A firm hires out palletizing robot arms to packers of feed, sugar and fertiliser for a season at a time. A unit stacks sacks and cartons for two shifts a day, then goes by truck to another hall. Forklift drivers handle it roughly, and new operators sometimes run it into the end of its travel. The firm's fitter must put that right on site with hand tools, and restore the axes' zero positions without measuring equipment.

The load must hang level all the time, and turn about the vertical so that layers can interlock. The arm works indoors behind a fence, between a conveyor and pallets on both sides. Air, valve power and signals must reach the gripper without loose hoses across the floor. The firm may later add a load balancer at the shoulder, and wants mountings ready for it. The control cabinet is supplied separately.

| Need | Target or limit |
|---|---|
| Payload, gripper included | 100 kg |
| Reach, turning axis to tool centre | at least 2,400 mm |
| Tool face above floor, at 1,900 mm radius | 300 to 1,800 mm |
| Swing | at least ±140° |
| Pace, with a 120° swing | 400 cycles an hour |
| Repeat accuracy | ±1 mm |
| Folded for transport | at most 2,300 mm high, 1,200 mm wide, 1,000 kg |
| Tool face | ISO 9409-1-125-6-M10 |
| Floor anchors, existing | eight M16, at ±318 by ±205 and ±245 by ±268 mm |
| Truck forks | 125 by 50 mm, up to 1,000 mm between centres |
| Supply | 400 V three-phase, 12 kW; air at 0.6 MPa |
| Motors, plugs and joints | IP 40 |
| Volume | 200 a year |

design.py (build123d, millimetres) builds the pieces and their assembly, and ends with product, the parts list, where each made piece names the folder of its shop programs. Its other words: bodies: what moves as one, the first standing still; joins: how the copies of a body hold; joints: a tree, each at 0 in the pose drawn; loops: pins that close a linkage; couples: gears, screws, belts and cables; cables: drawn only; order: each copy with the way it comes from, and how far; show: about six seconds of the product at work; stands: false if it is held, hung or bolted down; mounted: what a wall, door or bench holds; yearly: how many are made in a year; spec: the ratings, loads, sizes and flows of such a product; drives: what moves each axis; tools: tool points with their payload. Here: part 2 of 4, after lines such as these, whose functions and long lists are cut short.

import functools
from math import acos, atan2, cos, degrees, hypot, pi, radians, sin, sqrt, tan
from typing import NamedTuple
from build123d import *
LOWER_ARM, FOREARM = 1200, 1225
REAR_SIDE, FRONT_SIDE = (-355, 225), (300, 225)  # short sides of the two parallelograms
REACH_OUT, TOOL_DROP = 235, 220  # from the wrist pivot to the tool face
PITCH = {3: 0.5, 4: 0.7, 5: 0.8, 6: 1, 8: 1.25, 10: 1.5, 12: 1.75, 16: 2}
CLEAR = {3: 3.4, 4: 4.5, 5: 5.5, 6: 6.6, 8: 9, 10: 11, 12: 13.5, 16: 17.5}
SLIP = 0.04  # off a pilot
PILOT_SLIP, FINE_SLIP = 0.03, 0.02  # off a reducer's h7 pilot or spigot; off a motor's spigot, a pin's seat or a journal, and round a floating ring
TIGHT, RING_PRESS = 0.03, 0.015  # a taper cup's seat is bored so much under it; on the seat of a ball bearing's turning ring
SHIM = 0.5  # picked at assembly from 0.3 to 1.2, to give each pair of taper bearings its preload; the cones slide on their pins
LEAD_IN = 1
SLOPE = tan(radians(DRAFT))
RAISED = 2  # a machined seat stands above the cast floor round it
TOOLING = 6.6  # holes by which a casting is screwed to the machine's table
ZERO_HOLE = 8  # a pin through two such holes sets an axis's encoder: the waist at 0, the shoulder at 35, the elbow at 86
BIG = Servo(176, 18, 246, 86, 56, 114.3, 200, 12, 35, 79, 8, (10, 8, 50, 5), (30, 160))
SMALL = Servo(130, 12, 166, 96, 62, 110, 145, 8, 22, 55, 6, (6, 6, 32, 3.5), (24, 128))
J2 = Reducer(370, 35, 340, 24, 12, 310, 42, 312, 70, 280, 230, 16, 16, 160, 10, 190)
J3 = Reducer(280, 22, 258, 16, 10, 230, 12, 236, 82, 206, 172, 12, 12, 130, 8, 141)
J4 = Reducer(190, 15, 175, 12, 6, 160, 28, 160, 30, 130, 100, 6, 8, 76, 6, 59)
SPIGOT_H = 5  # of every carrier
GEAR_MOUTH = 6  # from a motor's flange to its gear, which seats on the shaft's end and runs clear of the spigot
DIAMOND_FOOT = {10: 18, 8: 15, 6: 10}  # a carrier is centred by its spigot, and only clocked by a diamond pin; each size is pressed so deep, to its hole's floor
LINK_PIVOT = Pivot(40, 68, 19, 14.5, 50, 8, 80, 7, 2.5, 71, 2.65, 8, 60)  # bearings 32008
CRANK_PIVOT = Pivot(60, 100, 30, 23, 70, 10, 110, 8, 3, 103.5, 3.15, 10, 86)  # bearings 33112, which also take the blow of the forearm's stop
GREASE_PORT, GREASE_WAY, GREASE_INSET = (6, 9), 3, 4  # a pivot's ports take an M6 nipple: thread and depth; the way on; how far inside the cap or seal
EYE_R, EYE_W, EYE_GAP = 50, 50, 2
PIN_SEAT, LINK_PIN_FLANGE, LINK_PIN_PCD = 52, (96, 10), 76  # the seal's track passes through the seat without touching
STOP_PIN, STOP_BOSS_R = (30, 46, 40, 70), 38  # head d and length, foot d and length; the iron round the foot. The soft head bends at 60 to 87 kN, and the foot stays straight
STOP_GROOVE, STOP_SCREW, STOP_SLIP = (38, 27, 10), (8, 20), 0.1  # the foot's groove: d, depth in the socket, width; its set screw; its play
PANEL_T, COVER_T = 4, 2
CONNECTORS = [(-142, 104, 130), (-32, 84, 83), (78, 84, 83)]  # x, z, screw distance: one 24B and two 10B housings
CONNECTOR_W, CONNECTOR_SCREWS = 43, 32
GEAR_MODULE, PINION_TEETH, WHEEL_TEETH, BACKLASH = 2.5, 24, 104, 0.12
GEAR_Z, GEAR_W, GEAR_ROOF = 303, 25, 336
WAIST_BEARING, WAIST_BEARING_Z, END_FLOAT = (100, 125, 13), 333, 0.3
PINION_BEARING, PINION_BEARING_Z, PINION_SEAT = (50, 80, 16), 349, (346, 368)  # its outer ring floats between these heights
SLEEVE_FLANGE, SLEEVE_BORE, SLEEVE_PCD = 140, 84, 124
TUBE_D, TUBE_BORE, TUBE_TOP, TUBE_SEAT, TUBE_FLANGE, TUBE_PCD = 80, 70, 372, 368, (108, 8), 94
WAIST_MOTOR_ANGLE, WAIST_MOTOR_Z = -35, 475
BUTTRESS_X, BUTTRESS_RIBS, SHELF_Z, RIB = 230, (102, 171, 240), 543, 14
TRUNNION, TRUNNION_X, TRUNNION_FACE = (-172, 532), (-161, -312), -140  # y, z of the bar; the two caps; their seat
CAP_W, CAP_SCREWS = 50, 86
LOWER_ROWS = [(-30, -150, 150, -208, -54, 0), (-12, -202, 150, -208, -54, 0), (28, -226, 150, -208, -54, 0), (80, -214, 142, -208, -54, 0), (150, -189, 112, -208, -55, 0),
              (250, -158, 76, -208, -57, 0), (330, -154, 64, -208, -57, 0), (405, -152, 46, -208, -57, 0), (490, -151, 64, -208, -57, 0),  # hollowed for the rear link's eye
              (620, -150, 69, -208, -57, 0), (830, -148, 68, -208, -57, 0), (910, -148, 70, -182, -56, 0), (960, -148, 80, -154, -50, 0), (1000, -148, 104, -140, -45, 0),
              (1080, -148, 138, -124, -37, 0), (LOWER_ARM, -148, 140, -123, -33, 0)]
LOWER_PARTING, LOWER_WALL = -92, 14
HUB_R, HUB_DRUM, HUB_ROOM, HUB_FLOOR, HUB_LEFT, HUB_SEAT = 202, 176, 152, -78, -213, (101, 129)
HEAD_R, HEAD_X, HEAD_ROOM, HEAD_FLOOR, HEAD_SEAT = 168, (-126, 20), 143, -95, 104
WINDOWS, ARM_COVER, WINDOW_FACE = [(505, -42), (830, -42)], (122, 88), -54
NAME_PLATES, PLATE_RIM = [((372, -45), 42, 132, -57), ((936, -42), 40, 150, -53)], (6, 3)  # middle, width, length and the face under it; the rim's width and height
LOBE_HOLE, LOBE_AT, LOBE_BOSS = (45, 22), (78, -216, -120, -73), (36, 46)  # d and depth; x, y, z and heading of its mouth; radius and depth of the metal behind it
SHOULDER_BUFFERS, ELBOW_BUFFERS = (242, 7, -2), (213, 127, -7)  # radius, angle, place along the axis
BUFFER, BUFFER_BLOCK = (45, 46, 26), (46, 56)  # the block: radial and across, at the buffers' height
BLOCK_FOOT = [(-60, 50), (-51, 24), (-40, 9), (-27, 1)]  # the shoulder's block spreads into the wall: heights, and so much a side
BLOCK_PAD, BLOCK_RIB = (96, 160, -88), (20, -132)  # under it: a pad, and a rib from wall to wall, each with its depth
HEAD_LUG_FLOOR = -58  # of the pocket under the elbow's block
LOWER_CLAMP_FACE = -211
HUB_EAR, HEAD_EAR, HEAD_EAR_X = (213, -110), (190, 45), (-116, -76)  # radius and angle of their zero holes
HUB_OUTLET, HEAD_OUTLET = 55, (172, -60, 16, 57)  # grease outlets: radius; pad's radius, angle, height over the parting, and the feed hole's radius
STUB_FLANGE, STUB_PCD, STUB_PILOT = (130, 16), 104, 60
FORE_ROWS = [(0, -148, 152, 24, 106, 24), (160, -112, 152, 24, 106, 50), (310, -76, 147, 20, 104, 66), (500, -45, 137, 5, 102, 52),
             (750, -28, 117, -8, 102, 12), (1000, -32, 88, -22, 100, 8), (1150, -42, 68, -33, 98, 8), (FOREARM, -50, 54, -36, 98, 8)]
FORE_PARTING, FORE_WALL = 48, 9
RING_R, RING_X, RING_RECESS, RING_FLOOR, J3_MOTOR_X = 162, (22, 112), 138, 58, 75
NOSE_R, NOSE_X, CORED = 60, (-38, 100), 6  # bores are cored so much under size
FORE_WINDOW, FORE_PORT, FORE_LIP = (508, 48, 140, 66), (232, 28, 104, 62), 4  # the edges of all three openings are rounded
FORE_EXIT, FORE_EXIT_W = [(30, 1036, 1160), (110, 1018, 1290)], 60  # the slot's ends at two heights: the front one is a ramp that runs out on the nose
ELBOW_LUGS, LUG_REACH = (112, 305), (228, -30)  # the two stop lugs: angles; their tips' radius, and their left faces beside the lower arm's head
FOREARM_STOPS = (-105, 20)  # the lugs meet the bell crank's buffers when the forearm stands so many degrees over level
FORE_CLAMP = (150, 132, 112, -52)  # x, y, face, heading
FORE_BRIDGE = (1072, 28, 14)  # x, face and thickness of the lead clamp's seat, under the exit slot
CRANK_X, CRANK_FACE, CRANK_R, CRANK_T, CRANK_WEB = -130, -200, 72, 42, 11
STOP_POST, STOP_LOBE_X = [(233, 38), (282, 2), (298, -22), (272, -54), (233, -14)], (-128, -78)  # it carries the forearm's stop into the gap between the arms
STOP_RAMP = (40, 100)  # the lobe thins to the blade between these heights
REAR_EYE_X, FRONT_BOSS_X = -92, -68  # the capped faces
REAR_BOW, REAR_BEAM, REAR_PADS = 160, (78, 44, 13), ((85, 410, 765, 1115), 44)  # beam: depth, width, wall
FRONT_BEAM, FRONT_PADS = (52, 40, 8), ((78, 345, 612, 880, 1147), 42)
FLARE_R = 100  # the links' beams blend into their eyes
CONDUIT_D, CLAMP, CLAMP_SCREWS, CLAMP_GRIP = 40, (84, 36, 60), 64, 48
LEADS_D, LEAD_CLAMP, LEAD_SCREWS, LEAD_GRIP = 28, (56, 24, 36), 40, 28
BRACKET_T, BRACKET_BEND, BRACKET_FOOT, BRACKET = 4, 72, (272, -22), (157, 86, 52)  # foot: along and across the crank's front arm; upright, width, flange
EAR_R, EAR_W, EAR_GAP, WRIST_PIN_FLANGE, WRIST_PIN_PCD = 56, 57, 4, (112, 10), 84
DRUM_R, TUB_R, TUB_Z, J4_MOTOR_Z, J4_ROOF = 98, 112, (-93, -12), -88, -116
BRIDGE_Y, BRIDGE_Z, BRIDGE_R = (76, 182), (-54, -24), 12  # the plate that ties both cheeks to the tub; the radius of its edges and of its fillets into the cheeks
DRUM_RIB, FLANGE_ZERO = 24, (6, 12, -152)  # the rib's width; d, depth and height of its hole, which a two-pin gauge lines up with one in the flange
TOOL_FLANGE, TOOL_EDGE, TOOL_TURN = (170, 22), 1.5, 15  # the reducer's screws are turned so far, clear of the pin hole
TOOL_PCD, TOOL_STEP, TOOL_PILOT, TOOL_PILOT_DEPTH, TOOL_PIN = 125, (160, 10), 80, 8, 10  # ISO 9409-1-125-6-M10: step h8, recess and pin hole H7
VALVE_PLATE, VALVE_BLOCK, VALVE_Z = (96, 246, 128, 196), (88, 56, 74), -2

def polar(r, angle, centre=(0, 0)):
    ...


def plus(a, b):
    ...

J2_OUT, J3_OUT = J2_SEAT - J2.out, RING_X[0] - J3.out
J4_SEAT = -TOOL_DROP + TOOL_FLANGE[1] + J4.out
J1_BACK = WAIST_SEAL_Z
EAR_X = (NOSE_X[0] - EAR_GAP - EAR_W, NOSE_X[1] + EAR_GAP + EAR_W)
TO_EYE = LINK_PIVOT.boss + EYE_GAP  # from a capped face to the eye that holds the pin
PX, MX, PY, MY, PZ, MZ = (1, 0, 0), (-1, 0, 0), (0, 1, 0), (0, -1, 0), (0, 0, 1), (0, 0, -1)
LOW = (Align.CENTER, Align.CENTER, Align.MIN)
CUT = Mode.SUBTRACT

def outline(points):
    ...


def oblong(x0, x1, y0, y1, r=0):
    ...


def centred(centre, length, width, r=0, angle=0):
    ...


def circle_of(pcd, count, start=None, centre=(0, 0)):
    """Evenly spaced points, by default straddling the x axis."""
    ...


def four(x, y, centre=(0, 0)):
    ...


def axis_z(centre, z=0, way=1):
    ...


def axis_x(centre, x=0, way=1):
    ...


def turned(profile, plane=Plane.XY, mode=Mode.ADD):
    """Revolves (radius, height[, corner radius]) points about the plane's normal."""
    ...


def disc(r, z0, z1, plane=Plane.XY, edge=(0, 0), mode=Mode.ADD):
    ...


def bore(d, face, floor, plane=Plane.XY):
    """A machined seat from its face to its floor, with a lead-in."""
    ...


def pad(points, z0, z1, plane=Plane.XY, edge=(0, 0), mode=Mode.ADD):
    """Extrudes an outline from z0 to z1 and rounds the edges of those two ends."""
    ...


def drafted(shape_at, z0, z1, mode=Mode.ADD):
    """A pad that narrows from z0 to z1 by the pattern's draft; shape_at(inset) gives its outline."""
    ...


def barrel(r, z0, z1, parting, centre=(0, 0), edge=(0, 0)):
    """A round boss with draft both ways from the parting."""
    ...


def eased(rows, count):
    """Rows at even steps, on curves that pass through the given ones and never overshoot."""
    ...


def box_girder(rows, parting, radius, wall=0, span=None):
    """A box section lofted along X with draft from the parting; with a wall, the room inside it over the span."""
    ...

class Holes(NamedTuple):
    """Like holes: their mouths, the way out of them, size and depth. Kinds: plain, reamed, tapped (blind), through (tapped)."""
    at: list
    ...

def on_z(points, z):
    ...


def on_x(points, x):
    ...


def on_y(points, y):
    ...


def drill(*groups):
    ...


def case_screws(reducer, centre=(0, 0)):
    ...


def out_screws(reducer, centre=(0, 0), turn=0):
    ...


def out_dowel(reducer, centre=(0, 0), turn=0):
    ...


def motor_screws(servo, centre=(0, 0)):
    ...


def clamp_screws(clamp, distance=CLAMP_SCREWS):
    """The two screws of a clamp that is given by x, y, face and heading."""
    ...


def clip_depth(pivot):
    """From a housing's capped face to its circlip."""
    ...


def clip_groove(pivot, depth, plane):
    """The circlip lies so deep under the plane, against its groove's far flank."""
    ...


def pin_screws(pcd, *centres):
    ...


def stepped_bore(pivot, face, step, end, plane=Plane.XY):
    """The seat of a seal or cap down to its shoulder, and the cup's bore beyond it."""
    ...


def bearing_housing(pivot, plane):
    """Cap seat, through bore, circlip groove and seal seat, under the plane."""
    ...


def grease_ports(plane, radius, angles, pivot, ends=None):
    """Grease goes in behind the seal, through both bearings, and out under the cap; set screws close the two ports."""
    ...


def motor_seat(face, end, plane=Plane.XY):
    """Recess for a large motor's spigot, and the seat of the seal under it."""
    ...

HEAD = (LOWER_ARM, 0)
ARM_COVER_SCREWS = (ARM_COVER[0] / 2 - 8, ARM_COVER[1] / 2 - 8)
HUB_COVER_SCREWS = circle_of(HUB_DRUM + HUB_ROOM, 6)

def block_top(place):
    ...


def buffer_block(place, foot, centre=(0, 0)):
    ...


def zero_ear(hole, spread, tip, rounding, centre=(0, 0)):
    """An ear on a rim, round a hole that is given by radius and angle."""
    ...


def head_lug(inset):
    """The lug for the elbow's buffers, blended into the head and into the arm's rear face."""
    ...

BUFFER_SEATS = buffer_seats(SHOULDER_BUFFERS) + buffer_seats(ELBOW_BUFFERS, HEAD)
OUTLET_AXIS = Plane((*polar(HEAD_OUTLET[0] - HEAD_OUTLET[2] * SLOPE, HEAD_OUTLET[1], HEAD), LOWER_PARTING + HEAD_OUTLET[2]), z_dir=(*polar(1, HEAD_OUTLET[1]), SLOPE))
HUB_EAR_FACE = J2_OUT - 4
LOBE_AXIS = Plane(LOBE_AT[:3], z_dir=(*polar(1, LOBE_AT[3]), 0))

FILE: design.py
LOWER_HOLES = dict(
    tooling=Holes(on_z([(x + s * 34, y) for x, y in WINDOWS for s in (1, -1)], LOWER_ROWS[5][3] - 1), MZ, TOOLING, 28),
    clamps=Holes(on_z([(x, y + s * CLAMP_SCREWS / 2) for x, y in WINDOWS for s in (1, -1)], LOWER_CLAMP_FACE), MZ, 6, 20, "through"),
    hub=Holes(on_z(out_screws(J2), HUB_FLOOR), MZ, CLEAR[J2.out_screw], J2_OUT - HUB_FLOOR),
    hub_dowel=Holes(on_z(out_dowel(J2), J2_OUT), PZ, J2.dowel, DIAMOND_FOOT[J2.dowel], "reamed"),
    hub_cover=Holes(on_z(HUB_COVER_SCREWS, HUB_LEFT), MZ, 6, 14, "tapped"),
    head=Holes(on_z(out_screws(J3, HEAD), HEAD_FLOOR), MZ, CLEAR[J3.out_screw], J3_OUT - HEAD_FLOOR),
    head_dowel=Holes(on_z(out_dowel(J3, HEAD), J3_OUT), PZ, J3.dowel, DIAMOND_FOOT[J3.dowel], "reamed"),
    stub=Holes(on_z(circle_of(STUB_PCD, 6, centre=HEAD), HEAD_FLOOR), MZ, 10, 21, "tapped"),
    covers=Holes(on_z([p for centre in WINDOWS for p in four(*ARM_COVER_SCREWS, centre)], WINDOW_FACE), PZ, 5, 12, "tapped"),
    lobe=Holes([LOBE_AT[:3]], tuple(LOBE_AXIS.z_dir), *LOBE_HOLE),
    block=Holes(on_z([polar(19, ELBOW_BUFFERS[1] + turn, polar(ELBOW_BUFFERS[0] + 8, ELBOW_BUFFERS[1], HEAD)) for turn in (90, -90)], block_top(ELBOW_BUFFERS)), PZ, 5, 8),
    hub_zero=Holes(on_z([polar(*HUB_EAR)], HUB_EAR_FACE), PZ, ZERO_HOLE, HUB_EAR_FACE - LOWER_PARTING, "reamed"),
    head_zero=Holes(on_z([polar(*HEAD_EAR, HEAD)], HEAD_EAR_X[1]), PZ, ZERO_HOLE, HEAD_EAR_X[1] - HEAD_EAR_X[0], "reamed"),
    hub_outlet=Holes([(HUB_OUTLET, 0, HUB_FLOOR + RAISED)], MZ, 10, J2_OUT - SPIGOT_H - 1 - HUB_FLOOR - RAISED, "through"),
    head_outlet=Holes([tuple(OUTLET_AXIS.origin)], tuple(OUTLET_AXIS.z_dir), 10, 14, "tapped"),
    head_way=Holes([tuple(OUTLET_AXIS.origin)], tuple(OUTLET_AXIS.z_dir), 10 - PITCH[10], HEAD_OUTLET[0] - HEAD_OUTLET[3]),
    head_feed=Holes(on_z([polar(HEAD_OUTLET[3], HEAD_OUTLET[1], HEAD)], J3_OUT - SPIGOT_H - 1), PZ, 10, 18),
    **{f"buffer{k}": Holes([tuple(seat.origin)], tuple(seat.z_dir), 8, 18, "tapped") for k, seat in enumerate(BUFFER_SEATS)})


@functools.cache
def lower_arm_outside(stock=0):
    parting = LOWER_PARTING
    with BuildPart() as arm:
        add(box_girder(LOWER_ROWS, parting, 15))
        barrel(HUB_R, parting - 10, J2_OUT + stock, parting)
        barrel(HUB_DRUM + 3, HUB_LEFT - stock, parting + 4, parting)
        barrel(HEAD_R, *HEAD_X, parting, HEAD, edge=(6, 3))
        for centre in WINDOWS:
            drafted(lambda i: centred(centre, ARM_COVER[0] + 2 - 2 * i, ARM_COVER[1] + 2 - 2 * i, 6), WINDOW_FACE - 8, WINDOW_FACE + stock)
            drafted(lambda i: centred(centre, CLAMP[1] + 10 - 2 * i, CLAMP[0] + 10 - 2 * i, 6), LOWER_CLAMP_FACE + 13, LOWER_CLAMP_FACE - stock)
        for centre, width, length, face in NAME_PLATES:
            plate, (rim, height) = lambda i: centred(centre, width - 2 * i, length - 2 * i, width / 2 - 1 - i), PLATE_RIM
            drafted(plate, face - 8, face + height + 1)
            drafted(lambda i: plate(i + rim), face + height + 2, face + 1, CUT)
        drafted(lambda i: zero_ear(HUB_EAR, 38 - i / 3, 95 - i, 100), parting, HUB_EAR_FACE)
        for end in HEAD_EAR_X:
            drafted(lambda i: zero_ear(HEAD_EAR, 16 - i / 3, 22 - i, 13, HEAD), parting, end)
        radius, angle, height, _ = HEAD_OUTLET
        drafted(lambda i: centred(polar(radius - 10, angle, HEAD), 20 - 2 * i, 28 - 2 * i, 3, angle), parting, parting + 2 * height)
        # blocks for the buffers; the elbow's stands on a lug
        buffer_block(SHOULDER_BUFFERS, -64)
        radius, angle, _ = SHOULDER_BUFFERS
        foot = lambda spread: centred(polar(radius + spread / 6, angle), BUFFER_BLOCK[0] + 2 + spread, BUFFER_BLOCK[1] + 2 * spread, 3 + spread / 2, angle)
        rear_edge = [(x, rear) for x, _, rear, *_ in eased(LOWER_ROWS, 36) if radius - 120 < x < radius + 120]
        with BuildPart():
            loft([Face(outline(foot(spread))).moved(Location((0, 0, z))) for z, spread in BLOCK_FOOT])
            (lowest, widest), skirt = BLOCK_FOOT[0], 12  # it runs on down over the arm's rounded edge
            drafted(lambda i: foot(widest + skirt * SLOPE - i), lowest - skirt, lowest)
            drafted(lambda i: [(rear_edge[0][0], -100), (rear_edge[-1][0], -100), *((x, y - 2 - i) for x, y in reversed(rear_edge))], parting, 0, Mode.INTERSECT)
        drafted(head_lug, parting, LUG_REACH[1] - 3)
        buffer_block(ELBOW_BUFFERS, LUG_REACH[1] - 8, HEAD)
        # the head's two pockets
        turned([(0, J3_OUT + stock), (HEAD_SEAT, J3_OUT + stock), (HEAD_SEAT + 0.3, J3_OUT - RAISED), (HEAD_ROOM, J3_OUT - RAISED, 4), (HEAD_ROOM + 3, HEAD_X[1] + 5), (0, HEAD_X[1] + 5)], axis_z(HEAD), CUT)
        turned([(0, HEAD_FLOOR - stock), (HEAD_SEAT, HEAD_FLOOR - stock), (HEAD_SEAT + 0.3, HEAD_FLOOR + RAISED), (HEAD_ROOM, HEAD_FLOOR + RAISED, 4), (HEAD_ROOM + 1.5, HEAD_X[0] - 5), (0, HEAD_X[0] - 5)], axis_z(HEAD), CUT)
    return arm.part


@functools.cache
def lower_arm_prints():
    """The ends by which the long core lies in the mould, through the hub and the two windows; and the small core of the elbow's lug."""
    with BuildPart() as prints:
        turned([(0, HUB_LEFT + 30), (HUB_ROOM, HUB_LEFT + 30), (HUB_ROOM - 2, HUB_LEFT - 40), (0, HUB_LEFT - 40)])
        for centre in WINDOWS:
            drafted(lambda i: centred(centre, ARM_COVER[0] - 28 - 2 * i, ARM_COVER[1] - 8 - 2 * i, 22), WINDOW_FACE - 25, WINDOW_FACE + 40)
        radius, angle, _ = ELBOW_BUFFERS
        pocket = lambda i: centred(polar(radius - 10, angle + 2, HEAD), 62 - 2 * i, 76 - 2 * i, 12, angle + 2)
        drafted(pocket, LOWER_PARTING, HEAD_LUG_FLOOR)
        drafted(pocket, LOWER_PARTING, HEAD_X[0] - 40)
    return prints.part


@functools.cache
def lower_arm_core(stock=0):
    """The room inside."""
    with BuildPart() as core:
        add(box_girder(LOWER_ROWS, LOWER_PARTING, 8, LOWER_WALL, (0, 1140)))
        disc(HEAD_ROOM + LOWER_WALL, HEAD_X[0] - 60, HEAD_X[1], axis_z(HEAD), mode=CUT)
        disc(HUB_DRUM + 1, HUB_LEFT - 5, HUB_LEFT + 24, mode=CUT)
        disc(HUB_ROOM + 12, HUB_FLOOR + RAISED, 0, mode=CUT)
        disc(HUB_ROOM + 1, HUB_LEFT + 22, HUB_FLOOR + RAISED)
        turned(oblong(*HUB_SEAT, HUB_FLOOR - stock, HUB_FLOOR + 5), mode=CUT)
        (radius, angle, _), (length, width, floor), (rib, edge) = SHOULDER_BUFFERS, BLOCK_PAD, BLOCK_RIB
        pad(centred(polar(radius, angle), length, width, 20), floor, WINDOW_FACE, edge=(10, 0), mode=CUT)
        pad(centred((radius, 0), rib, 2 * HUB_R), edge, WINDOW_FACE, edge=(6, 0), mode=CUT)
        disc(LOBE_BOSS[0], -LOBE_BOSS[1], 5, LOBE_AXIS, edge=(8, 0), mode=CUT)
        add(lower_arm_prints())
    return core.part


def make_lower_arm():
    with BuildPart() as arm:
        add(lower_arm_outside())
        add(lower_arm_core(), mode=CUT)
        bore(J2.spigot, J2_OUT, J2_OUT - SPIGOT_H - 1)
        bore(J3.spigot, J3_OUT, J3_OUT - SPIGOT_H - 1, axis_z(HEAD))
        bore(STUB_PILOT, HEAD_FLOOR, HEAD_FLOOR + 6, axis_z(HEAD))
        drill(*LOWER_HOLES.values())
        r, depth = LOBE_HOLE[0] / 2, LOBE_HOLE[1]
        turned([(0, -depth), (r, -depth), (0, -depth - r / tan(radians(59)))], LOBE_AXIS, CUT)  # the drill's point
    return arm.part


NOSE = (FOREARM, 0)
NOSE_CLIP = LINK_PIVOT.seal + 2 + LINK_PIVOT.width  # from each face of the nose to its circlip
FORE_TOOLING = [(1010, 28), (660, 48), *(polar(HEAD_EAR[0], a) for a in ELBOW_LUGS)]
NOSE_INSET = LINK_PIVOT.seal + GREASE_INSET
NOSE_GREASE = grease_ports(axis_z(NOSE, NOSE_X[1]), NOSE_R, (-60, -60), LINK_PIVOT, (NOSE_INSET, NOSE_X[1] - NOSE_X[0] - NOSE_INSET))
FORE_HOLES = dict(
    **NOSE_GREASE,
    tooling=Holes(on_z(FORE_TOOLING, RING_X[1]), PZ, TOOLING, RING_X[1] - FORE_PARTING),
    tooling_left=Holes(on_z(FORE_TOOLING, NOSE_X[0]), MZ, TOOLING, FORE_PARTING - NOSE_X[0] + 2),
    reducer=Holes(on_z(case_screws(J3), RING_X[0]), MZ, J3.screw, 22, "tapped"),
    motor=Holes(on_z(motor_screws(BIG), J3_MOTOR_X), PZ, BIG.screw, 25, "tapped"),
    plugs=Holes(on_z([polar(106, a) for a in (90, -90)], RING_FLOOR), PZ, 10, 20, "through"),
    zero=Holes(on_z([polar(HEAD_EAR[0], ELBOW_LUGS[0])], LUG_REACH[1]), MZ, ZERO_HOLE, 30, "reamed"),
    lead_clamp=Holes(on_y([(FORE_BRIDGE[0], FORE_PARTING + s * LEAD_SCREWS / 2) for s in (1, -1)], FORE_BRIDGE[1]), PY, 6, FORE_BRIDGE[2], "through"),
    clamp=Holes(on_z(clamp_screws(FORE_CLAMP), FORE_CLAMP[2]), PZ, 6, 14, "tapped"))


def elbow_lug(angle, inset, root=10):
    tip, narrower = LUG_REACH[0] - inset, inset / 3
    return [polar(150, angle - root + narrower), (*polar(tip, angle - 4.5 + narrower), 6), (*polar(tip, angle + 4.5 - narrower), 6), polar(150, angle + root - narrower)]


def lug_root(angle, inset):
    """The blends from a lug into the ring."""
    flank = lambda side: [polar(RING_R - 6 - inset, angle + 30 * side), (*polar(RING_R + 16 - inset, angle + 13 * side), 60), polar(LUG_REACH[0] - 8 - inset, angle + 4 * side)]
    return [*flank(-1), *reversed(flank(1)), polar(RING_R - 12, angle)]


@functools.cache
def forearm_outside(stock=0):
    parting, (left, right) = FORE_PARTING, RING_X
    with BuildPart() as arm:
        barrel(RING_R, left - stock, right, parting, edge=(0, 7))
        side = LUG_REACH[1]
        with BuildPart():
            for angle in ELBOW_LUGS:
                for shape, end in ((elbow_lug, 64), (elbow_lug, side), (lug_root, 60), (lug_root, left + 3)):
                    drafted(lambda i: shape(angle, i), parting, end)
                loft([Face(outline(elbow_lug(angle, 2, root))).moved(Location((0, 0, z))) for z, root in ((left - 7, 10), (left + 5, 14))], ruled=True)
            turned([(0, left + 3), (HEAD_R + 3, left + 3, 8), (HEAD_R + 4, side - 5), (0, side - 5)], mode=CUT)
        add(box_girder(FORE_ROWS, parting, 13))
        barrel(NOSE_R, NOSE_X[0] - stock, NOSE_X[1] + stock, parting, NOSE)
        x, y, face, heading = FORE_CLAMP
        seat = lambda i: centred((x, y), CLAMP[1] + 6 - 2 * i, CLAMP[0] + 6 - 2 * i, 6, heading)
        drafted(seat, parting, face + stock)
        turned([(0, RING_FLOOR), (RING_RECESS, RING_FLOOR, 5), (RING_RECESS + 2, right + 10), (0, right + 10)], mode=CUT)
        drafted(lambda i: centred((0, 0), BIG.frame + 6 - 2 * i, BIG.frame + 6 - 2 * i, 14), RING_FLOOR - 2, J3_MOTOR_X + stock)
        pilot = J3.pilot / 2 - stock
        turned([(0, left - 10), (pilot, left - 10), (pilot - stock / 6, left + J3.pilot_l + 4), (0, left + J3.pilot_l + 4)], mode=CUT)
    return arm.part


def forearm_prints(grow=0):
    """Window, cable port and cable exit. Grown, they are the ends by which the core lies in the mould."""
    parting = FORE_PARTING
    with BuildPart() as prints:
        for (x, y, length, width), angle, end in ((FORE_WINDOW, -4, 140), (FORE_WINDOW, -4, -40), (FORE_PORT, 108, 140)):
            drafted(lambda i: centred((x, y), length + 3 + 2 * (grow - i), width + 3 + 2 * (grow - i), width / 2 + grow - i, angle), parting, end)
        y, first, last = FORE_EXIT[-1]
        rows = [(y, first - grow, last + grow, FORE_EXIT_W + 2 * grow) for y, first, last in FORE_EXIT] + [(y + 20, first + 30, last - 30, 3)]
        with BuildPart(mode=Mode.PRIVATE):
            slots = []
            for y, first, last, width in rows:
                with BuildSketch(Plane.XZ.offset(-y), mode=Mode.PRIVATE) as slot:
                    with Locations(((first + last) / 2, parting)):
                        SlotOverall(last - first, width)
                slots.append(slot.sketch.face())
        loft(slots, ruled=True)
    return prints.part


@functools.cache
def forearm_opened(stock=0):
    with BuildPart() as arm:
        add(forearm_outside(stock))
        add(forearm_prints(), mode=CUT)
        fillet(arm.edges(Select.NEW), FORE_LIP)
    return arm.part


@functools.cache
def forearm_room():
    """The room inside."""
    with BuildPart() as room:
        add(box_girder(FORE_ROWS, FORE_PARTING, 5, FORE_WALL, (60, 1165)))
        disc(RING_R - 10, NOSE_X[0], RING_X[1], mode=CUT)
        x, face, thickness = FORE_BRIDGE
        pad(oblong(x - 15, x + 15, face - thickness, face, 2), *NOSE_X, mode=CUT)
    return room.part


def make_forearm():
    with BuildPart() as arm:
        add(forearm_opened())
        add(forearm_room(), mode=CUT)
        bore(J3.pilot, RING_X[0], RING_X[0] + J3.pilot_l + 4)
        motor_seat(J3_MOTOR_X, RING_X[0])
        stepped_bore(LINK_PIVOT, NOSE_X[1], NOSE_X[1] - LINK_PIVOT.seal, 0, axis_z(NOSE))
        stepped_bore(LINK_PIVOT, NOSE_X[0], NOSE_X[0] + LINK_PIVOT.seal, FORE_PARTING, axis_z(NOSE))
        clip_groove(LINK_PIVOT, NOSE_CLIP, axis_z(NOSE, NOSE_X[1]))
        clip_groove(LINK_PIVOT, NOSE_CLIP, axis_z(NOSE, NOSE_X[0], -1))
        drill(*FORE_HOLES.values())
    return arm.part


CRANK_LEFT = CRANK_X - CRANK_PIVOT.boss
CRANK_EYE = REAR_EYE_X - TO_EYE
FRONT_HEADING = degrees(atan2(FRONT_SIDE[1], FRONT_SIDE[0]))


def on_front_arm(along, across):
    return polar(across, FRONT_HEADING + 90, polar(along, FRONT_HEADING))


def stop_seat(lug_angle, way):
    """The seat of a buffer, parallel to the flank of a lug that stands at that angle and turns that way."""
    z = ELBOW_BUFFERS[2]
    lug = elbow_lug(lug_angle, (FORE_PARTING - z) * SLOPE)
    root, tip = (Vector(*corner[:2], z) for corner in lug[::-way][:2])
    along = (tip - root).normalized()
    out = along.cross(Vector(PZ)) * way
    return Plane(tip - along * (BUFFER[0] / 2 + 3) - out * BUFFER[2], x_dir=along, z_dir=out)


STOP_SEATS = [stop_seat(lug + forearm, way) for lug, forearm, way in zip(ELBOW_LUGS, FOREARM_STOPS, (-1, 1))]
CRANK_GREASE = [grease_ports(axis_z((0, 0), CRANK_LEFT, -1), CRANK_R, (90, 90), CRANK_PIVOT), grease_ports(axis_z(FRONT_SIDE, FRONT_BOSS_X), EYE_R, (90, 90), LINK_PIVOT)]

CRANK_HOLES = dict(
    **{f"buffer{k}": Holes([tuple(seat.origin)], tuple(seat.z_dir), 8, 18, "tapped") for k, seat in enumerate(STOP_SEATS)},
    **{f"{name}{k}": holes for k, ports in enumerate(CRANK_GREASE) for name, holes in ports.items()},
    tooling=Holes(on_z([(-262, 183), (-134, 130), (-50, 90), (30, 142)], CRANK_FACE + CRANK_T), PZ, 9, CRANK_T),
    pin=Holes(on_z(pin_screws(LINK_PIN_PCD, REAR_SIDE), CRANK_EYE - EYE_W), MZ, 6, 16, "tapped"),
    bracket=Holes(on_z([on_front_arm(*plus(BRACKET_FOOT, (x, 20))) for x in (-20, 20)], CRANK_FACE), MZ, 8, 16, "tapped"))


@functools.cache
def bell_crank_casting(stock=0):
    """X forward, Y up, Z to the robot's right, from the elbow axis."""
    with BuildPart() as crank:
        plate = [polar(44, 75, REAR_SIDE), polar(44, 235, REAR_SIDE), (-182, 115, 400), polar(CRANK_R - 8, 235), polar(CRANK_R - 8, -55), (150, 62, 20), (110, 182, 20), (-110, 160, 420)]
        pad(plate, CRANK_FACE, CRANK_FACE + CRANK_T, edge=(6, 6))
        floor = CRANK_FACE + CRANK_T - CRANK_WEB
        pad([(-312, 212, 8), (-306, 178, 8), (-174, 127, 380), (-82, 20, 10), (-62, 54, 10), (-6, 84, 20), (84, 162, 7), (-112, 148, 300)], CRANK_FACE - 5, floor, edge=(0, 4), mode=CUT)
        # the front arm is cranked round the lower arm's head, and early enough for the front link to pass it
        rows = [(40, -54, 54, CRANK_FACE + 1, CRANK_FACE + CRANK_T + 2, 0), (130, -72, 60, CRANK_FACE + 2, -154, 0), (180, -84, 60, -188, -131, 0), (210, -68, 54, -176, -118, 0),
                (245, -46, 42, -156, -92, 0), (300, -10, 26, -124, -86, 0)]
        sections = [outline(oblong(y0, y1, z0, z1, 7)).moved(Plane.YZ.offset(x).location) for x, y0, y1, z0, z1, _ in eased(rows, 16)]
        add(Solid.make_loft(sections).rotate(Axis.Z, FRONT_HEADING))
        # its flat blade runs down into a thicker lobe for the forearm's stop: a post outside the lugs' sweep, and a finger with two seats
        (left, right), thick = STOP_LOBE_X, LUG_REACH[1] - 4
        with BuildPart() as blade:
            pad([(134, 174, 5), (222, 190, 120), (*polar(EYE_R - 6, 150, FRONT_SIDE), 6), (*polar(EYE_R - 6, -10, FRONT_SIDE), 6), (326, 156, 60), (222, 68, 25),
                 *((*corner, 8) for corner in STOP_POST[1:4]), (178, 44, 8), (192, 120, 60)], left, 0, edge=(4, 0))
            pad([(300, 5), (300, right), (STOP_RAMP[1], right, 40), (STOP_RAMP[0], thick, 30), (-100, thick), (-100, 5)], 0, 400, Plane.YZ, mode=CUT)
            fillet(blade.edges(Select.NEW), 4)
            pad([(22, left - 1), (-60, left - 1), (-60, thick - 28)], 0, 400, Plane.YZ, mode=CUT)
        finger = ELBOW_BUFFERS[2] - BUFFER[1] / 2, ELBOW_BUFFERS[2] + BUFFER[1] / 2
        pad([(*corner, 8) for corner in STOP_POST], thick - 8, finger[0] + 5)
        upper, lower = ([tuple(seat.from_local_coords((s * (BUFFER[0] / 2 + 1), 0, 0)))[:2] for s in (-1, 1)] for seat in STOP_SEATS)
        pad([*upper, *((*corner, 8) for corner in STOP_POST[:3]), (256, -84, 40), *lower[::-1]], *finger)
        along, across = plus(BRACKET_FOOT, (0, 20))  # seat of the conduit's bracket, on a rib
        pad(centred(on_front_arm(along, across), 62, 24, 11, FRONT_HEADING), CRANK_FACE, CRANK_FACE + 24)
        rib = Plane((*on_front_arm(along, across), 0), x_dir=(*polar(1, FRONT_HEADING), 0), z_dir=(*polar(1, FRONT_HEADING - 90), 0))
        pad([(-24, CRANK_FACE + 20), (24, CRANK_FACE + 20), (24, -94), (-24, -118)], -RIB / 2, RIB / 2, rib)
        root = crank.edges().filter_by(GeomType.BSPLINE).filter_by_position(Axis.Z, left - 0.1, left + 0.1)
        fillet(root.sort_by(Axis.Y)[0], 8)  # where the lobe leaves the arm
        disc(CRANK_R, CRANK_LEFT - stock, CRANK_X + stock)
        disc(EYE_R, CRANK_EYE - EYE_W - stock, CRANK_EYE, axis_z(REAR_SIDE), edge=(0, 3))
        disc(EYE_R, FRONT_BOSS_X - LINK_PIVOT.boss - stock, FRONT_BOSS_X + stock, axis_z(FRONT_SIDE))
        for centre, d in (((0, 0), CRANK_PIVOT.seat), (REAR_SIDE, PIN_SEAT), (FRONT_SIDE, LINK_PIVOT.seat)):
            disc(d / 2 - stock, CRANK_LEFT - 20, 0, axis_z(centre), mode=CUT)
    return crank.part


def make_bell_crank():
    with BuildPart() as crank:
        add(bell_crank_casting())
        bearing_housing(CRANK_PIVOT, axis_z((0, 0), CRANK_LEFT, -1))
        bearing_housing(LINK_PIVOT, axis_z(FRONT_SIDE, FRONT_BOSS_X))
        bore(PIN_SEAT, CRANK_EYE - EYE_W, CRANK_EYE, axis_z(REAR_SIDE))
        drill(*CRANK_HOLES.values())
    return crank.part


def beam_section(depth, width, wall):
    """An I section in Y and Z, with draft from its web."""
    y, z = depth / 2, width / 2
    quarter = [(y - z * SLOPE * 1.5, z, 3), (y - wall + 1, z, 3), (y - wall - 2, wall / 2, 5)]
    half = [(y, 0), *quarter, *((-a, b, r) for a, b, r in reversed(quarter))]
    return Face(outline(half + [(-p[0], -p[1], *p[2:]) for p in half]))


def flare(beam, centre, heading):
    """Blends between an eye and the two flanges of the beam that leaves it."""
    def blend(side, inset):
        r, y = EYE_R + 0.5 - inset, beam[0] / 2 - 0.5 - 1.5 * inset
        end = sqrt((r + FLARE_R) ** 2 - (y + FLARE_R) ** 2)
        turn = atan2(y + FLARE_R, end)
        start = polar(1, degrees(turn) + 90, polar(r, degrees(turn)))
        points = [(*start, 0), ((r - y * sin(turn)) / cos(turn), y, FLARE_R), (end + 1, y, 0), (end + 1, y - 4, 0), (start[0], y - 4, 0)]
        return [(*polar(side * b, heading + 90, polar(a, heading, centre)), rounding) for a, b, rounding in points]

    for side in (1, -1):
        for face in (beam[1] / 2 - 2, 2 - beam[1] / 2):
            drafted(lambda i: blend(side, i), 0, face)


REAR_MIDDLE = REAR_EYE_X - LINK_PIVOT.boss / 2
FRONT_MIDDLE = FRONT_BOSS_X - TO_EYE - EYE_W / 2
BOW_R = (LOWER_ARM ** 2 / 4 + REAR_BOW ** 2) / (2 * REAR_BOW)


def on_bow(x):
    return x, sqrt(BOW_R ** 2 - (x - LOWER_ARM / 2) ** 2) - BOW_R + REAR_BOW


REAR_GREASE = grease_ports(axis_z(HEAD, LINK_PIVOT.boss / 2), EYE_R + 1, (255, 75), LINK_PIVOT)
REAR_HOLES = dict(
    **REAR_GREASE,
    tooling=Holes(on_z([on_bow(x) for x in (135, 460, 815, 1065)], REAR_BEAM[2] / 2), PZ, TOOLING, REAR_BEAM[2]),
    pin=Holes(on_z(pin_screws(LINK_PIN_PCD), -EYE_W / 2), MZ, 6, 16, "tapped"))


@functools.cache
def rear_link_casting(stock=0):
    """X from the lower pin to the upper, Z from the middle of the web; without its two cores."""
    sweep_angle = degrees(atan2(LOWER_ARM / 2, BOW_R - REAR_BOW))
    hinge = Axis((LOWER_ARM / 2, REAR_BOW - BOW_R, 0), PZ)
    with BuildPart() as link:
        section = beam_section(*REAR_BEAM).moved(Plane.YZ.location).moved(Location((LOWER_ARM / 2, REAR_BOW)))
        revolve(section.rotate(hinge, -sweep_angle + 0.6), hinge, 2 * sweep_angle - 1.2)
        for x in REAR_PADS[0]:
            barrel(REAR_PADS[1] / 2 + 1, -REAR_BEAM[1] / 2 - 1, REAR_BEAM[1] / 2 + 1, 0, on_bow(x), edge=(3, 3))
        barrel(EYE_R + 1, -EYE_W / 2 - stock, EYE_W / 2 + stock, 0)
        barrel(EYE_R + 1, -LINK_PIVOT.boss / 2 - stock, LINK_PIVOT.boss / 2 + stock, 0, HEAD)
        flare(REAR_BEAM, (0, 0), sweep_angle - 1.4)
        flare(REAR_BEAM, HEAD, 181.4 - sweep_angle)
    return link.part


def make_rear_link():
    with BuildPart() as link:
        add(rear_link_casting())
        bore(PIN_SEAT, -EYE_W / 2, EYE_W / 2)
        bearing_housing(LINK_PIVOT, axis_z(HEAD, LINK_PIVOT.boss / 2))
        drill(*REAR_HOLES.values())
    return link.part


FRONT_HOLES = dict(
    tooling=Holes(on_z([(x, 0) for x in (115, 385, 840, 1110)], FRONT_BEAM[2] / 2), PZ, TOOLING, FRONT_BEAM[2]),
    pins=Holes(on_z(pin_screws(LINK_PIN_PCD, (0, 0), NOSE), -EYE_W / 2), MZ, 6, 16, "tapped"))


@functools.cache
def front_link_casting(stock=0):
    with BuildPart() as link:
        extrude(beam_section(*FRONT_BEAM).moved(Plane.YZ.location), FOREARM, dir=PX)
        for x in FRONT_PADS[0]:
            barrel(FRONT_PADS[1] / 2, -FRONT_BEAM[1] / 2 - 1, FRONT_BEAM[1] / 2 + 1, 0, (x, 0), edge=(3, 3))
        for centre, heading in (((0, 0), 0), (NOSE, 180)):
            barrel(EYE_R + 1, -EYE_W / 2 - stock, EYE_W / 2 + stock, 0, centre)
            flare(FRONT_BEAM, centre, heading)
    return link.part


def make_front_link():
    with BuildPart() as link:
        add(front_link_casting())
        for centre in ((0, 0), NOSE):
            bore(PIN_SEAT, -EYE_W / 2, EYE_W / 2, axis_z(centre))
        drill(*FRONT_HOLES.values())
    return link.part


TOOL_AXIS = (0, REACH_OUT)
TOWER_X = (FRONT_BOSS_X - 46, FRONT_BOSS_X - 8)
VALVE_SCREWS = [(110, 144), (110, 180)]
MOTOR_SEAT_R = 89
TOWER_GREASE = grease_ports(axis_x(FRONT_SIDE, FRONT_BOSS_X), EYE_R, (90, 90), LINK_PIVOT)
WRIST_HOLES = dict(
    tooling_bridge=Holes(on_z([(x, y) for x in (-50, 0, 50) for y in (94, 112)], BRIDGE_Z[1]), PZ, TOOLING, BRIDGE_Z[1] - BRIDGE_Z[0] + 2),
    tooling=Holes(on_x([(298, 140), (228, 80), (200, 28), (298, 28)], TOWER_X[0]), MX, TOOLING, 20),
    reducer=Holes(on_z(case_screws(J4, TOOL_AXIS), J4_SEAT), MZ, J4.screw, 17, "tapped"),
    motor=Holes(on_z(motor_screws(SMALL, TOOL_AXIS), J4_MOTOR_Z), PZ, SMALL.screw, 20, "tapped"),
    right_pin=Holes(on_x(pin_screws(WRIST_PIN_PCD), EAR_X[1]), PX, 6, 16, "tapped"),
    left_pin=Holes(on_x(pin_screws(WRIST_PIN_PCD), EAR_X[0]), MX, 6, 16, "tapped"),
    right_plug=Holes([(DRUM_R + 14, REACH_OUT, -132)], PX, 10, 32, "through"),
    left_plug=Holes([(-DRUM_R - 14, REACH_OUT, -132)], MX, 10, 32, "through"),
    **TOWER_GREASE,
    zero=Holes([(0, REACH_OUT - TUB_R + 1, FLANGE_ZERO[2])], MY, *FLANGE_ZERO[:2], "reamed"),
    valve=Holes(on_z(VALVE_SCREWS, VALVE_Z), PZ, 6, 14, "tapped"))


@functools.cache
def wrist_casting(stock=0):
    tool, (low, top) = axis_z(TOOL_AXIS), TUB_Z
    y, z = FRONT_SIDE
    with BuildPart() as wrist:
        turned([(0, J4_SEAT - stock), (DRUM_R, J4_SEAT - stock), (DRUM_R, low, 4), (TUB_R, low, 5), (TUB_R, top, 4), (0, top)], tool)
        inner = EAR_X[1] - EAR_W
        cheek = [(0, -EAR_R + 6), (135, low + 3, 30), (REACH_OUT - 20, low + 3), (REACH_OUT - 20, top - 2), (140, top + 4, 60), (10, EAR_R - 6)]
        with BuildPart() as fork:
            # the right cheek leans in from its ear to the tub
            pad(cheek, 60, inner + 30, Plane.YZ)
            pad([(inner, -10), (inner + 28, -10), (inner + 28, 60, 80), (TUB_R - 6, REACH_OUT - 10), (80, REACH_OUT - 10), (80, 165, 20), (inner, 90, 40)], low, EAR_R, mode=Mode.INTERSECT)
            # the left cheek rises into the tower for the front link
            pad([(5, -EAR_R + 8), (135, low + 3, 30), (y + 5, low + 3, 20), (y + 42, top + 20, 100), (y + 38, z - 10), (y - 36, z + 5), (165, 62, 70), (10, EAR_R - 8)], *TOWER_X, Plane.YZ, edge=(5, 5))
            pad(oblong(*BRIDGE_Y, *BRIDGE_Z, BRIDGE_R), TOWER_X[1] - 6, inner + 4, Plane.YZ)
            fillet(fork.edges(Select.NEW), BRIDGE_R)
        pad(oblong(92, 124, VALVE_SCREWS[0][1] - 12, VALVE_SCREWS[1][1] + 12, 8), top - 26, VALVE_Z, edge=(5, 0))
        pad([(y + 18, 10, 10), (y + 18, z - 55, 8), (y - 36, z - 42, 8), (172, 35, 12), (172, 10, 8)], TOWER_X[0] + 16, TOWER_X[1] + 5, Plane.YZ, edge=(4, 0), mode=CUT)
        pad([(-100, top - 10), (-35, top - 10), (-60, top + 110, 200), (-80, z - 45), (-100, z - 45)], -y - 24, -y - 38, Plane.XZ, edge=(4, 4))
        disc(EAR_R, inner - 1, EAR_X[1] + stock, axis_x((0, 0)), edge=(3, 0))
        disc(EAR_R, EAR_X[0] - stock, EAR_X[0] + EAR_W, axis_x((0, 0)), edge=(0, 3))
        disc(EAR_R + 2, TOWER_X[0] - 5, EAR_X[0] - stock, axis_x((0, 0)), mode=CUT)
        disc(EYE_R, FRONT_BOSS_X - LINK_PIVOT.boss - stock, FRONT_BOSS_X + stock, axis_x(FRONT_SIDE))
        pad(oblong(-DRUM_RIB / 2, DRUM_RIB / 2, REACH_OUT - TUB_R + 1, REACH_OUT - DRUM_R + 6, 4), J4_SEAT + 4, low + 8, edge=(3, 0))
        disc(19, -DRUM_R - 14, DRUM_R + 14, axis_x((REACH_OUT, -132)), edge=(5, 5))  # bosses of the grease plugs
        pilot, spigot = J4.pilot / 2 - stock, SMALL.spigot / 2 - stock
        turned([(0, J4_SEAT - 10), (pilot, J4_SEAT - 10), (pilot, J4_SEAT + 10), (J4.pilot / 2 + 1, J4_SEAT + 10), (J4.pilot / 2 + 1, J4_ROOF, 4), (spigot, J4_ROOF), (spigot, J4_MOTOR_Z + stock),
                (MOTOR_SEAT_R, J4_MOTOR_Z + stock), (MOTOR_SEAT_R, J4_MOTOR_Z - 1), (TUB_R - 16, J4_MOTOR_Z - 1), (TUB_R - 14, top + 1), (0, top + 1)], tool, CUT)
        disc(PIN_SEAT / 2 - stock, EAR_X[0] - 20, EAR_X[1] + 20, axis_x((0, 0)), mode=CUT)
        disc(LINK_PIVOT.seat / 2 - stock, -140, -50, axis_x(FRONT_SIDE), mode=CUT)
    return wrist.part


def make_wrist_housing():
    tool = axis_z(TOOL_AXIS)
    with BuildPart() as wrist:
        add(wrist_casting())
        bore(J4.pilot, J4_SEAT, J4_SEAT + 10, tool)
        bore(SMALL.spigot, J4_MOTOR_Z, J4_MOTOR_Z - 5, tool)
        bore(PIN_SEAT, EAR_X[1], EAR_X[1] - 10, axis_x((0, 0)))
        bore(PIN_SEAT, EAR_X[0], EAR_X[0] + 10, axis_x((0, 0)))
        bearing_housing(LINK_PIVOT, axis_x(FRONT_SIDE, FRONT_BOSS_X))
        drill(*WRIST_HOLES.values())
    return wrist.part


# ======== Turned and milled pieces

def shaft_steps(pivot, track_end, journal):
    """Seal track and journal of a pin, each with its lead-in, as (radius, height) from the track's end to the tip."""
    track, r, tip = pivot.track / 2, (pivot.bore - FINE_SLIP) / 2, track_end + journal
    return [(track, track_end - 2), (track - 0.7, track_end), (r, track_end), (r, tip - 1.5), (r - 0.6, tip), (0, tip)]


def journal_length(pivot):
    return 2 * pivot.width + pivot.clip - SHIM


def track_length(pivot):
    """Inside the housing."""
    return pivot.boss - clip_depth(pivot) - pivot.clip - pivot.width


def flanged_pin(flange, seat, track_end, journal):
    """Its flange bears on z = 0; seat, seal track and journal rise from there."""
    (d, t), r = flange, (PIN_SEAT - FINE_SLIP) / 2
    return [(0, -t), (d / 2 - 2, -t), (d / 2, 2 - t), (d / 2, 0), (r, 0), (r, seat - 2), (r - 0.3, seat - 1), (LINK_PIVOT.track / 2, seat - 1), *shaft_steps(LINK_PIVOT, track_end, journal)]


def flange_holes(flange, pcd):
    """Four screw holes, their counterbores, and two threads by which the pin is jacked out."""
    t, places = flange[1], on_z(pin_screws(pcd), -flange[1])
    return [Holes(places, MZ, CLEAR[6], t), Holes(places, MZ, 11, 6), Holes(on_z(circle_of(pcd, 2, 0), -t), MZ, 6, t, "through")]


LINK_PIN = flanged_pin(LINK_PIN_FLANGE, EYE_W, EYE_W + EYE_GAP + track_length(LINK_PIVOT), journal_length(LINK_PIVOT))
LINK_PIN_HOLES, LINK_PIN_END = flange_holes(LINK_PIN_FLANGE, LINK_PIN_PCD), Holes([(0, 0, LINK_PIN[-1][1])], PZ, LINK_PIVOT.screw, 22, "tapped")


def make_link_pin():
    with BuildPart() as pin:
        turned(LINK_PIN)
        drill(*LINK_PIN_HOLES, LINK_PIN_END)
    return pin.part


WRIST_PIN = flanged_pin(WRIST_PIN_FLANGE, EAR_W, SHIM + EAR_W + EAR_GAP + LINK_PIVOT.seal + 2, LINK_PIVOT.width)
WRIST_PIN_HOLES = flange_holes(WRIST_PIN_FLANGE, WRIST_PIN_PCD)


def make_wrist_pin():
    with BuildPart() as pin:
        turned(WRIST_PIN)
        drill(*WRIST_PIN_HOLES)
    return pin.part


STUB_TRACK = HEAD_FLOOR - CRANK_X + track_length(CRANK_PIVOT)
CRANK_SHAFT = [(0, -5), ((STUB_PILOT - SLIP) / 2 - 1, -5), ((STUB_PILOT - SLIP) / 2, -4), ((STUB_PILOT - SLIP) / 2, 0), (STUB_FLANGE[0] / 2, 0), (STUB_FLANGE[0] / 2, STUB_FLANGE[1]),
               (CRANK_PIVOT.track / 2, STUB_FLANGE[1]), *shaft_steps(CRANK_PIVOT, STUB_TRACK, journal_length(CRANK_PIVOT))]
CRANK_SHAFT_HOLES = [Holes([(0, 0, CRANK_SHAFT[-1][1])], PZ, CRANK_PIVOT.screw, 26, "tapped"), Holes(on_z(circle_of(STUB_PCD, 6), STUB_FLANGE[1]), PZ, CLEAR[10], STUB_FLANGE[1])]


def make_crank_shaft():
    with BuildPart() as shaft:
        turned(CRANK_SHAFT)
        drill(*CRANK_SHAFT_HOLES)
    return shaft.part


def countersink(size):
    """Diameter for a screw to ISO 10642."""
    return 2.24 * size


def end_washer(pivot):
    r, t, hole, mouth = pivot.bore / 2 + 5, pivot.washer, CLEAR[pivot.screw] / 2, countersink(pivot.screw) / 2
    with BuildPart() as washer:
        turned([(hole, 0), (r, 0), (r, t - 1), (r - 1, t), (mouth, t), (hole, t - mouth + hole)])
    return washer.part


def make_pin_washer():
    return end_washer(LINK_PIVOT)


def make_crank_washer():
    return end_washer(CRANK_PIVOT)


STOP_HEAD_R, STOP_FOOT_R = STOP_PIN[0] / 2, (STOP_PIN[2] - STOP_SLIP) / 2
STOP_PIN_PROFILE = [(0, STOP_PIN[1]), (STOP_HEAD_R - 2, STOP_PIN[1]), (STOP_HEAD_R, STOP_PIN[1] - 2), (STOP_HEAD_R, 2), (STOP_HEAD_R + 2, 0), (STOP_FOOT_R, 0),
                    (STOP_FOOT_R, 2 - STOP_PIN[3]), (STOP_FOOT_R - 2, -STOP_PIN[3]), (0, -STOP_PIN[3])]
STOP_GROOVE_Z = (-STOP_GROOVE[1] - STOP_GROOVE[2] / 2, -STOP_GROOVE[1] + STOP_GROOVE[2] / 2)
STOP_PULLER = Holes([(0, 0, STOP_PIN[1])], PZ, 10, 15, "tapped")  # for a slide hammer


def make_stop_pin():
    with BuildPart() as pin:
        turned(STOP_PIN_PROFILE)
        turned(oblong(STOP_GROOVE[0] / 2, STOP_FOOT_R + 1, *STOP_GROOVE_Z), mode=CUT)
        drill(STOP_PULLER)
    return pin.part


def gear_face(teeth):
    """Involute teeth of 20 degrees, one on the x axis."""
    pitch_r = GEAR_MODULE * teeth / 2
    base_r, tip_r, root_r = pitch_r * cos(radians(20)), pitch_r + GEAR_MODULE, pitch_r - 1.25 * GEAR_MODULE
    roll = lambda r: tan(acos(base_r / r)) - acos(base_r / r)
    half = lambda r: degrees((pi * GEAR_MODULE / 2 - BACKLASH) / (2 * pitch_r) + roll(pitch_r) - roll(max(r, base_r)))
    start, edges = max(root_r, base_r), []
    for k in range(teeth):
        a = 360 * k / teeth
        for side in (-1, 1):
            edges.append(Edge.make_three_point_arc(*(polar(r, a + side * half(r)) for r in (start, (start + tip_r) / 2, tip_r))))
            if start > root_r:
                edges.append(Edge.make_line(polar(root_r, a + side * half(start)), polar(start, a + side * half(start))))
        edges.append(Edge.make_three_point_arc(*(polar(tip_r, a + s * half(tip_r)) for s in (-1, 0, 1))))
        edges.append(Edge.make_three_point_arc(*(polar(root_r, b) for b in (a + half(start), a + 180 / teeth, a + 360 / teeth - half(start)))))
    return Face(Wire.combine(edges)[0])


def keyway_reach(servo):
    """From the axis to the floor of a hub's keyway, DIN 6885."""
    return servo.shaft_d / 2 + servo.key[1] - servo.key[3] + 0.3


def keyway(servo, z0, z1):
    pad(oblong(0, keyway_reach(servo), -servo.key[0] / 2, servo.key[0] / 2), z0, z1, mode=CUT)


PINION_Z = (GEAR_MOUTH, WAIST_MOTOR_Z - GEAR_Z - GEAR_W - 2, WAIST_MOTOR_Z - GEAR_Z + 2)  # from the motor's flange: mouth, teeth, tip
PINION_SLEEVE, PINION_COLLAR, TOOTH_END = 49, 53.5, 2  # the bearing passes over the sleeve; the teeth's ends are chamfered to find their mesh
PINION_SHOULDER, PINION_JOURNAL = WAIST_MOTOR_Z - PINION_BEARING_Z, PINION_BEARING[0] + RING_PRESS
PINION_SHANK = [(PINION_SLEEVE / 2, PINION_Z[0]), (PINION_SLEEVE / 2, PINION_SHOULDER - PINION_BEARING[2] - 3), (PINION_JOURNAL / 2, PINION_SHOULDER - PINION_BEARING[2] - 1),
                (PINION_JOURNAL / 2, PINION_SHOULDER), (PINION_COLLAR / 2, PINION_SHOULDER), (PINION_COLLAR / 2, PINION_Z[1])]
PINION_R = GEAR_MODULE * (PINION_TEETH + 2) / 2
PINION_RELIEF, PINION_COUNTERBORE, END_SCREW_GRIP = (43, 70, 6), 15, 20  # relief: diameter, start, width


def make_waist_pinion():
    mouth, teeth, tip = PINION_Z
    with BuildPart() as pinion:
        turned([(0, mouth), *PINION_SHANK, (0, teeth)])
        extrude(gear_face(PINION_TEETH).moved(Location((0, 0, teeth))), tip - teeth, dir=PZ)  # the flanks of both gears stay as hobbed, where a gear maker would grind them
        turned([(PINION_R - TOOTH_END - 1, tip + 1), (PINION_R + 1, tip - TOOTH_END - 1), (PINION_R + 1, tip + 1)], mode=CUT)
        bore(BIG.shaft_d, mouth, BIG.shaft_l)
        keyway(BIG, mouth, PINION_RELIEF[1] + 1)
        disc(PINION_RELIEF[0] / 2, PINION_RELIEF[1], sum(PINION_RELIEF[1:]), mode=CUT)
        drill(Holes([(0, 0, tip)], PZ, CLEAR[BIG.end_screw], tip - BIG.shaft_l), Holes([(0, 0, tip)], PZ, PINION_COUNTERBORE, tip - BIG.shaft_l - END_SCREW_GRIP))
    return pinion.part


WHEEL_RECESS, WHEEL_HUB, WHEEL_SEAT = 3, WAIST_BEARING_Z - GEAR_Z, (WAIST_BEARING[0] + RING_PRESS) / 2
WHEEL_TOP = WHEEL_HUB + WAIST_BEARING[2]
WHEEL_HUB_PROFILE = [(0, GEAR_W), (WHEEL_SEAT + 4, GEAR_W), (WHEEL_SEAT + 4, WHEEL_HUB), (WHEEL_SEAT, WHEEL_HUB), (WHEEL_SEAT, WHEEL_TOP - 1), (WHEEL_SEAT - 1, WHEEL_TOP), (0, WHEEL_TOP)]
WHEEL_HOLES = [Holes(on_z(circle_of(SLEEVE_PCD, 6), GEAR_W), PZ, d, depth) for d, depth in ((CLEAR[8], GEAR_W - WHEEL_RECESS), (14, 11))]
WHEEL_LIGHTENING = Holes(on_z(circle_of(198, 8), GEAR_W), PZ, 25, GEAR_W)


def make_centre_gear():
    with BuildPart() as gear:
        extrude(gear_face(WHEEL_TEETH), GEAR_W, dir=PZ)
        turned(WHEEL_HUB_PROFILE)
        disc(SLEEVE_BORE / 2, 0, WHEEL_TOP, mode=CUT)
        bore(SLEEVE_FLANGE, 0, WHEEL_RECESS)
        drill(*WHEEL_HOLES, WHEEL_LIGHTENING)
    return gear.part


TUBE_L, TUBE_R = TUBE_TOP - J1_BACK, (TUBE_D - 0.1) / 2
TUBE_GROOVES, TUBE_GROOVE = (TUBE_L - 15, 20), (4, 2.4)  # where they begin, in the turntable and in the carrier; width, depth
TUBE_HOLES = Holes(on_z(circle_of(TUBE_PCD, 4), -TUBE_FLANGE[1]), MZ, CLEAR[6], TUBE_FLANGE[1])


def make_cable_tube():
    r, inner, (flange, t), (width, depth) = TUBE_R, TUBE_BORE / 2, TUBE_FLANGE, TUBE_GROOVE
    with BuildPart() as tube:
        turned([(inner, -t), (flange / 2, -t), (flange / 2, 0), (r, 0), (r, TUBE_L - 3), (r - 1, TUBE_L), (inner, TUBE_L)])
        for z in TUBE_GROOVES:
            turned(oblong(r - depth, r + 1, z, z + width), mode=CUT)
        drill(TUBE_HOLES)
    return tube.part


TOOL_R, TOOL_T = TOOL_FLANGE[0] / 2, TOOL_FLANGE[1]
TOOL_RIM = [(TOOL_STEP[0] / 2 - LEAD_IN, 0), (TOOL_STEP[0] / 2, LEAD_IN), (TOOL_STEP[0] / 2, TOOL_STEP[1]), (TOOL_R - TOOL_EDGE, TOOL_STEP[1]), (TOOL_R, TOOL_STEP[1] + TOOL_EDGE),
            (TOOL_R, TOOL_T - TOOL_EDGE), (TOOL_R - TOOL_EDGE, TOOL_T)]
TOOL_HOLES = dict(
    screws=Holes(on_z(out_screws(J4, turn=TOOL_TURN), 0), MZ, CLEAR[J4.out_screw], TOOL_T),
    heads=Holes(on_z(out_screws(J4, turn=TOOL_TURN), 0), MZ, 14, 10),
    tool=Holes(on_z(circle_of(TOOL_PCD, 6, 0), 0), MZ, 10, TOOL_T, "through"),
    tool_pin=Holes([(0, TOOL_PCD / 2, 0)], MZ, TOOL_PIN, 12, "reamed"),
    zero=Holes([(0, -TOOL_R, (TOOL_STEP[1] + TOOL_T) / 2)], MY, *FLANGE_ZERO[:2], "reamed"),
    dowel=Holes(on_z(out_dowel(J4, turn=TOOL_TURN), TOOL_T), PZ, J4.dowel, DIAMOND_FOOT[J4.dowel], "reamed"))


def make_tool_flange():
    with BuildPart() as flange:
        turned([(0, 0), *TOOL_RIM, (0, TOOL_T)])
        bore(TOOL_PILOT, 0, TOOL_PILOT_DEPTH)
        bore(J4.spigot, TOOL_T, TOOL_T - SPIGOT_H - 1)
        drill(*TOOL_HOLES.values())
    return flange.part


CAP_EAR, CAP_AXIS, BAR_END = 26, TRUNNION_FACE - TRUNNION[0], (40, 24)
CAP_HALF = 110
CAP_OUTLINE = [(-CAP_HALF, 0), (CAP_HALF, 0), (CAP_HALF, CAP_EAR), (80, CAP_EAR, 14), (0, 88, 44), (-80, CAP_EAR, 14), (-CAP_HALF, CAP_EAR)]
CAP_PLAN = oblong(-CAP_HALF, CAP_HALF, 0, CAP_W, 24)
CAP_SLOT = (34, 20)  # a slot leads down each slope to the screw: where it begins, and its width
CAP_HOLE = Holes([(0, CAP_AXIS, CAP_W)], PZ, 20, CAP_W)
CAP_SCREW_HOLES = Holes(on_y([(s * CAP_SCREWS, CAP_W / 2) for s in (1, -1)], CAP_EAR), PY, CLEAR[12], CAP_EAR)


def make_trunnion_cap():
    with BuildPart() as cap:
        pad(CAP_OUTLINE, 0, CAP_W)
        pad(CAP_PLAN, 0, -100, Plane.XZ, mode=Mode.INTERSECT)
        start, width = CAP_SLOT
        for side in (1, -1):
            pad(centred((side * (start + CAP_HALF / 2), CAP_W / 2), CAP_HALF, width, width / 2), -CAP_EAR, -100, Plane.XZ, mode=CUT)
        bore(BAR_END[0], CAP_W, CAP_W - BAR_END[1] - 1, axis_z((0, CAP_AXIS)))
        drill(CAP_HOLE, CAP_SCREW_HOLES)
    return cap.part


BAR_HALF = (TRUNNION_X[0] - TRUNNION_X[1] - CAP_W) / 2 - 0.2
BAR_PROFILE = [(38, 0), (38, BAR_HALF - 26), (30, BAR_HALF - 18), (30, BAR_HALF), (BAR_END[0] / 2 - 0.1, BAR_HALF), (BAR_END[0] / 2 - 0.1, BAR_HALF + BAR_END[1] - 1),
               (BAR_END[0] / 2 - 1.1, BAR_HALF + BAR_END[1]), (0, BAR_HALF + BAR_END[1])]  # one half


def make_trunnion_bar():
    with BuildPart() as bar:
        turned([(r, -z) for r, z in BAR_PROFILE[:0:-1]] + BAR_PROFILE[1:])
    return bar.part


BUFFER_SEAT, BUFFER_SLEEVE = 4, (11, 3.5, 16, 1.5)  # the floor under the screw, which lies 16 deep; its steel sleeve's d and length, and its flange's
BUFFER_TAPER = 8
BUFFER_HOLES = [Holes([(0, 0, BUFFER[2])], PZ, BUFFER_SLEEVE[0] - 0.5, BUFFER[2]), Holes([(0, 0, BUFFER[2])], PZ, BUFFER_SLEEVE[2] + 1, BUFFER[2] - BUFFER_SEAT)]  # it keeps its sleeve


def buffer_section(z):
    inset = z * tan(radians(BUFFER_TAPER))
    return centred((0, 0), BUFFER[0] - 2 * inset, BUFFER[1] - 2 * inset, 6 - inset)


def make_buffer():  # solid polyurethane, 95 Shore A, cut from cast plate
    with BuildPart() as buffer:
        extrude(Face(outline(buffer_section(0))), BUFFER[2], dir=PZ, taper=BUFFER_TAPER)
        drill(*BUFFER_HOLES)
    return buffer.part


# ======== Sheet, tube and board

class Blank(NamedTuple):
    """A laser-cut piece: outline (or a diameter), thickness, round holes (centre, d), windows, and holes drilled afterwards."""
    shape: object
    t: float
    holes: list
    windows: list = []
    drilled: list = []


def sized(points, d):
    return [(p, d) for p in points]


def flat_piece(blank):
    with BuildPart() as piece:
        if isinstance(blank.shape, list):
            pad(blank.shape, 0, blank.t)
        else:
            Cylinder(blank.shape / 2, blank.t, align=LOW)
        for window in blank.windows:
            pad(window, 0, blank.t, mode=CUT)
        drill(*(Holes([(*p, blank.t)], PZ, d, blank.t) for p, d in blank.holes), *blank.drilled)
    return piece.part


def connector_screws(x, z, distance):
    return four(CONNECTOR_SCREWS / 2, distance / 2, (x, z))


CONNECTOR_HOLES = Holes(on_z([p for connector in CONNECTORS for p in connector_screws(*connector)], PANEL_T), PZ, 4, PANEL_T, "through")
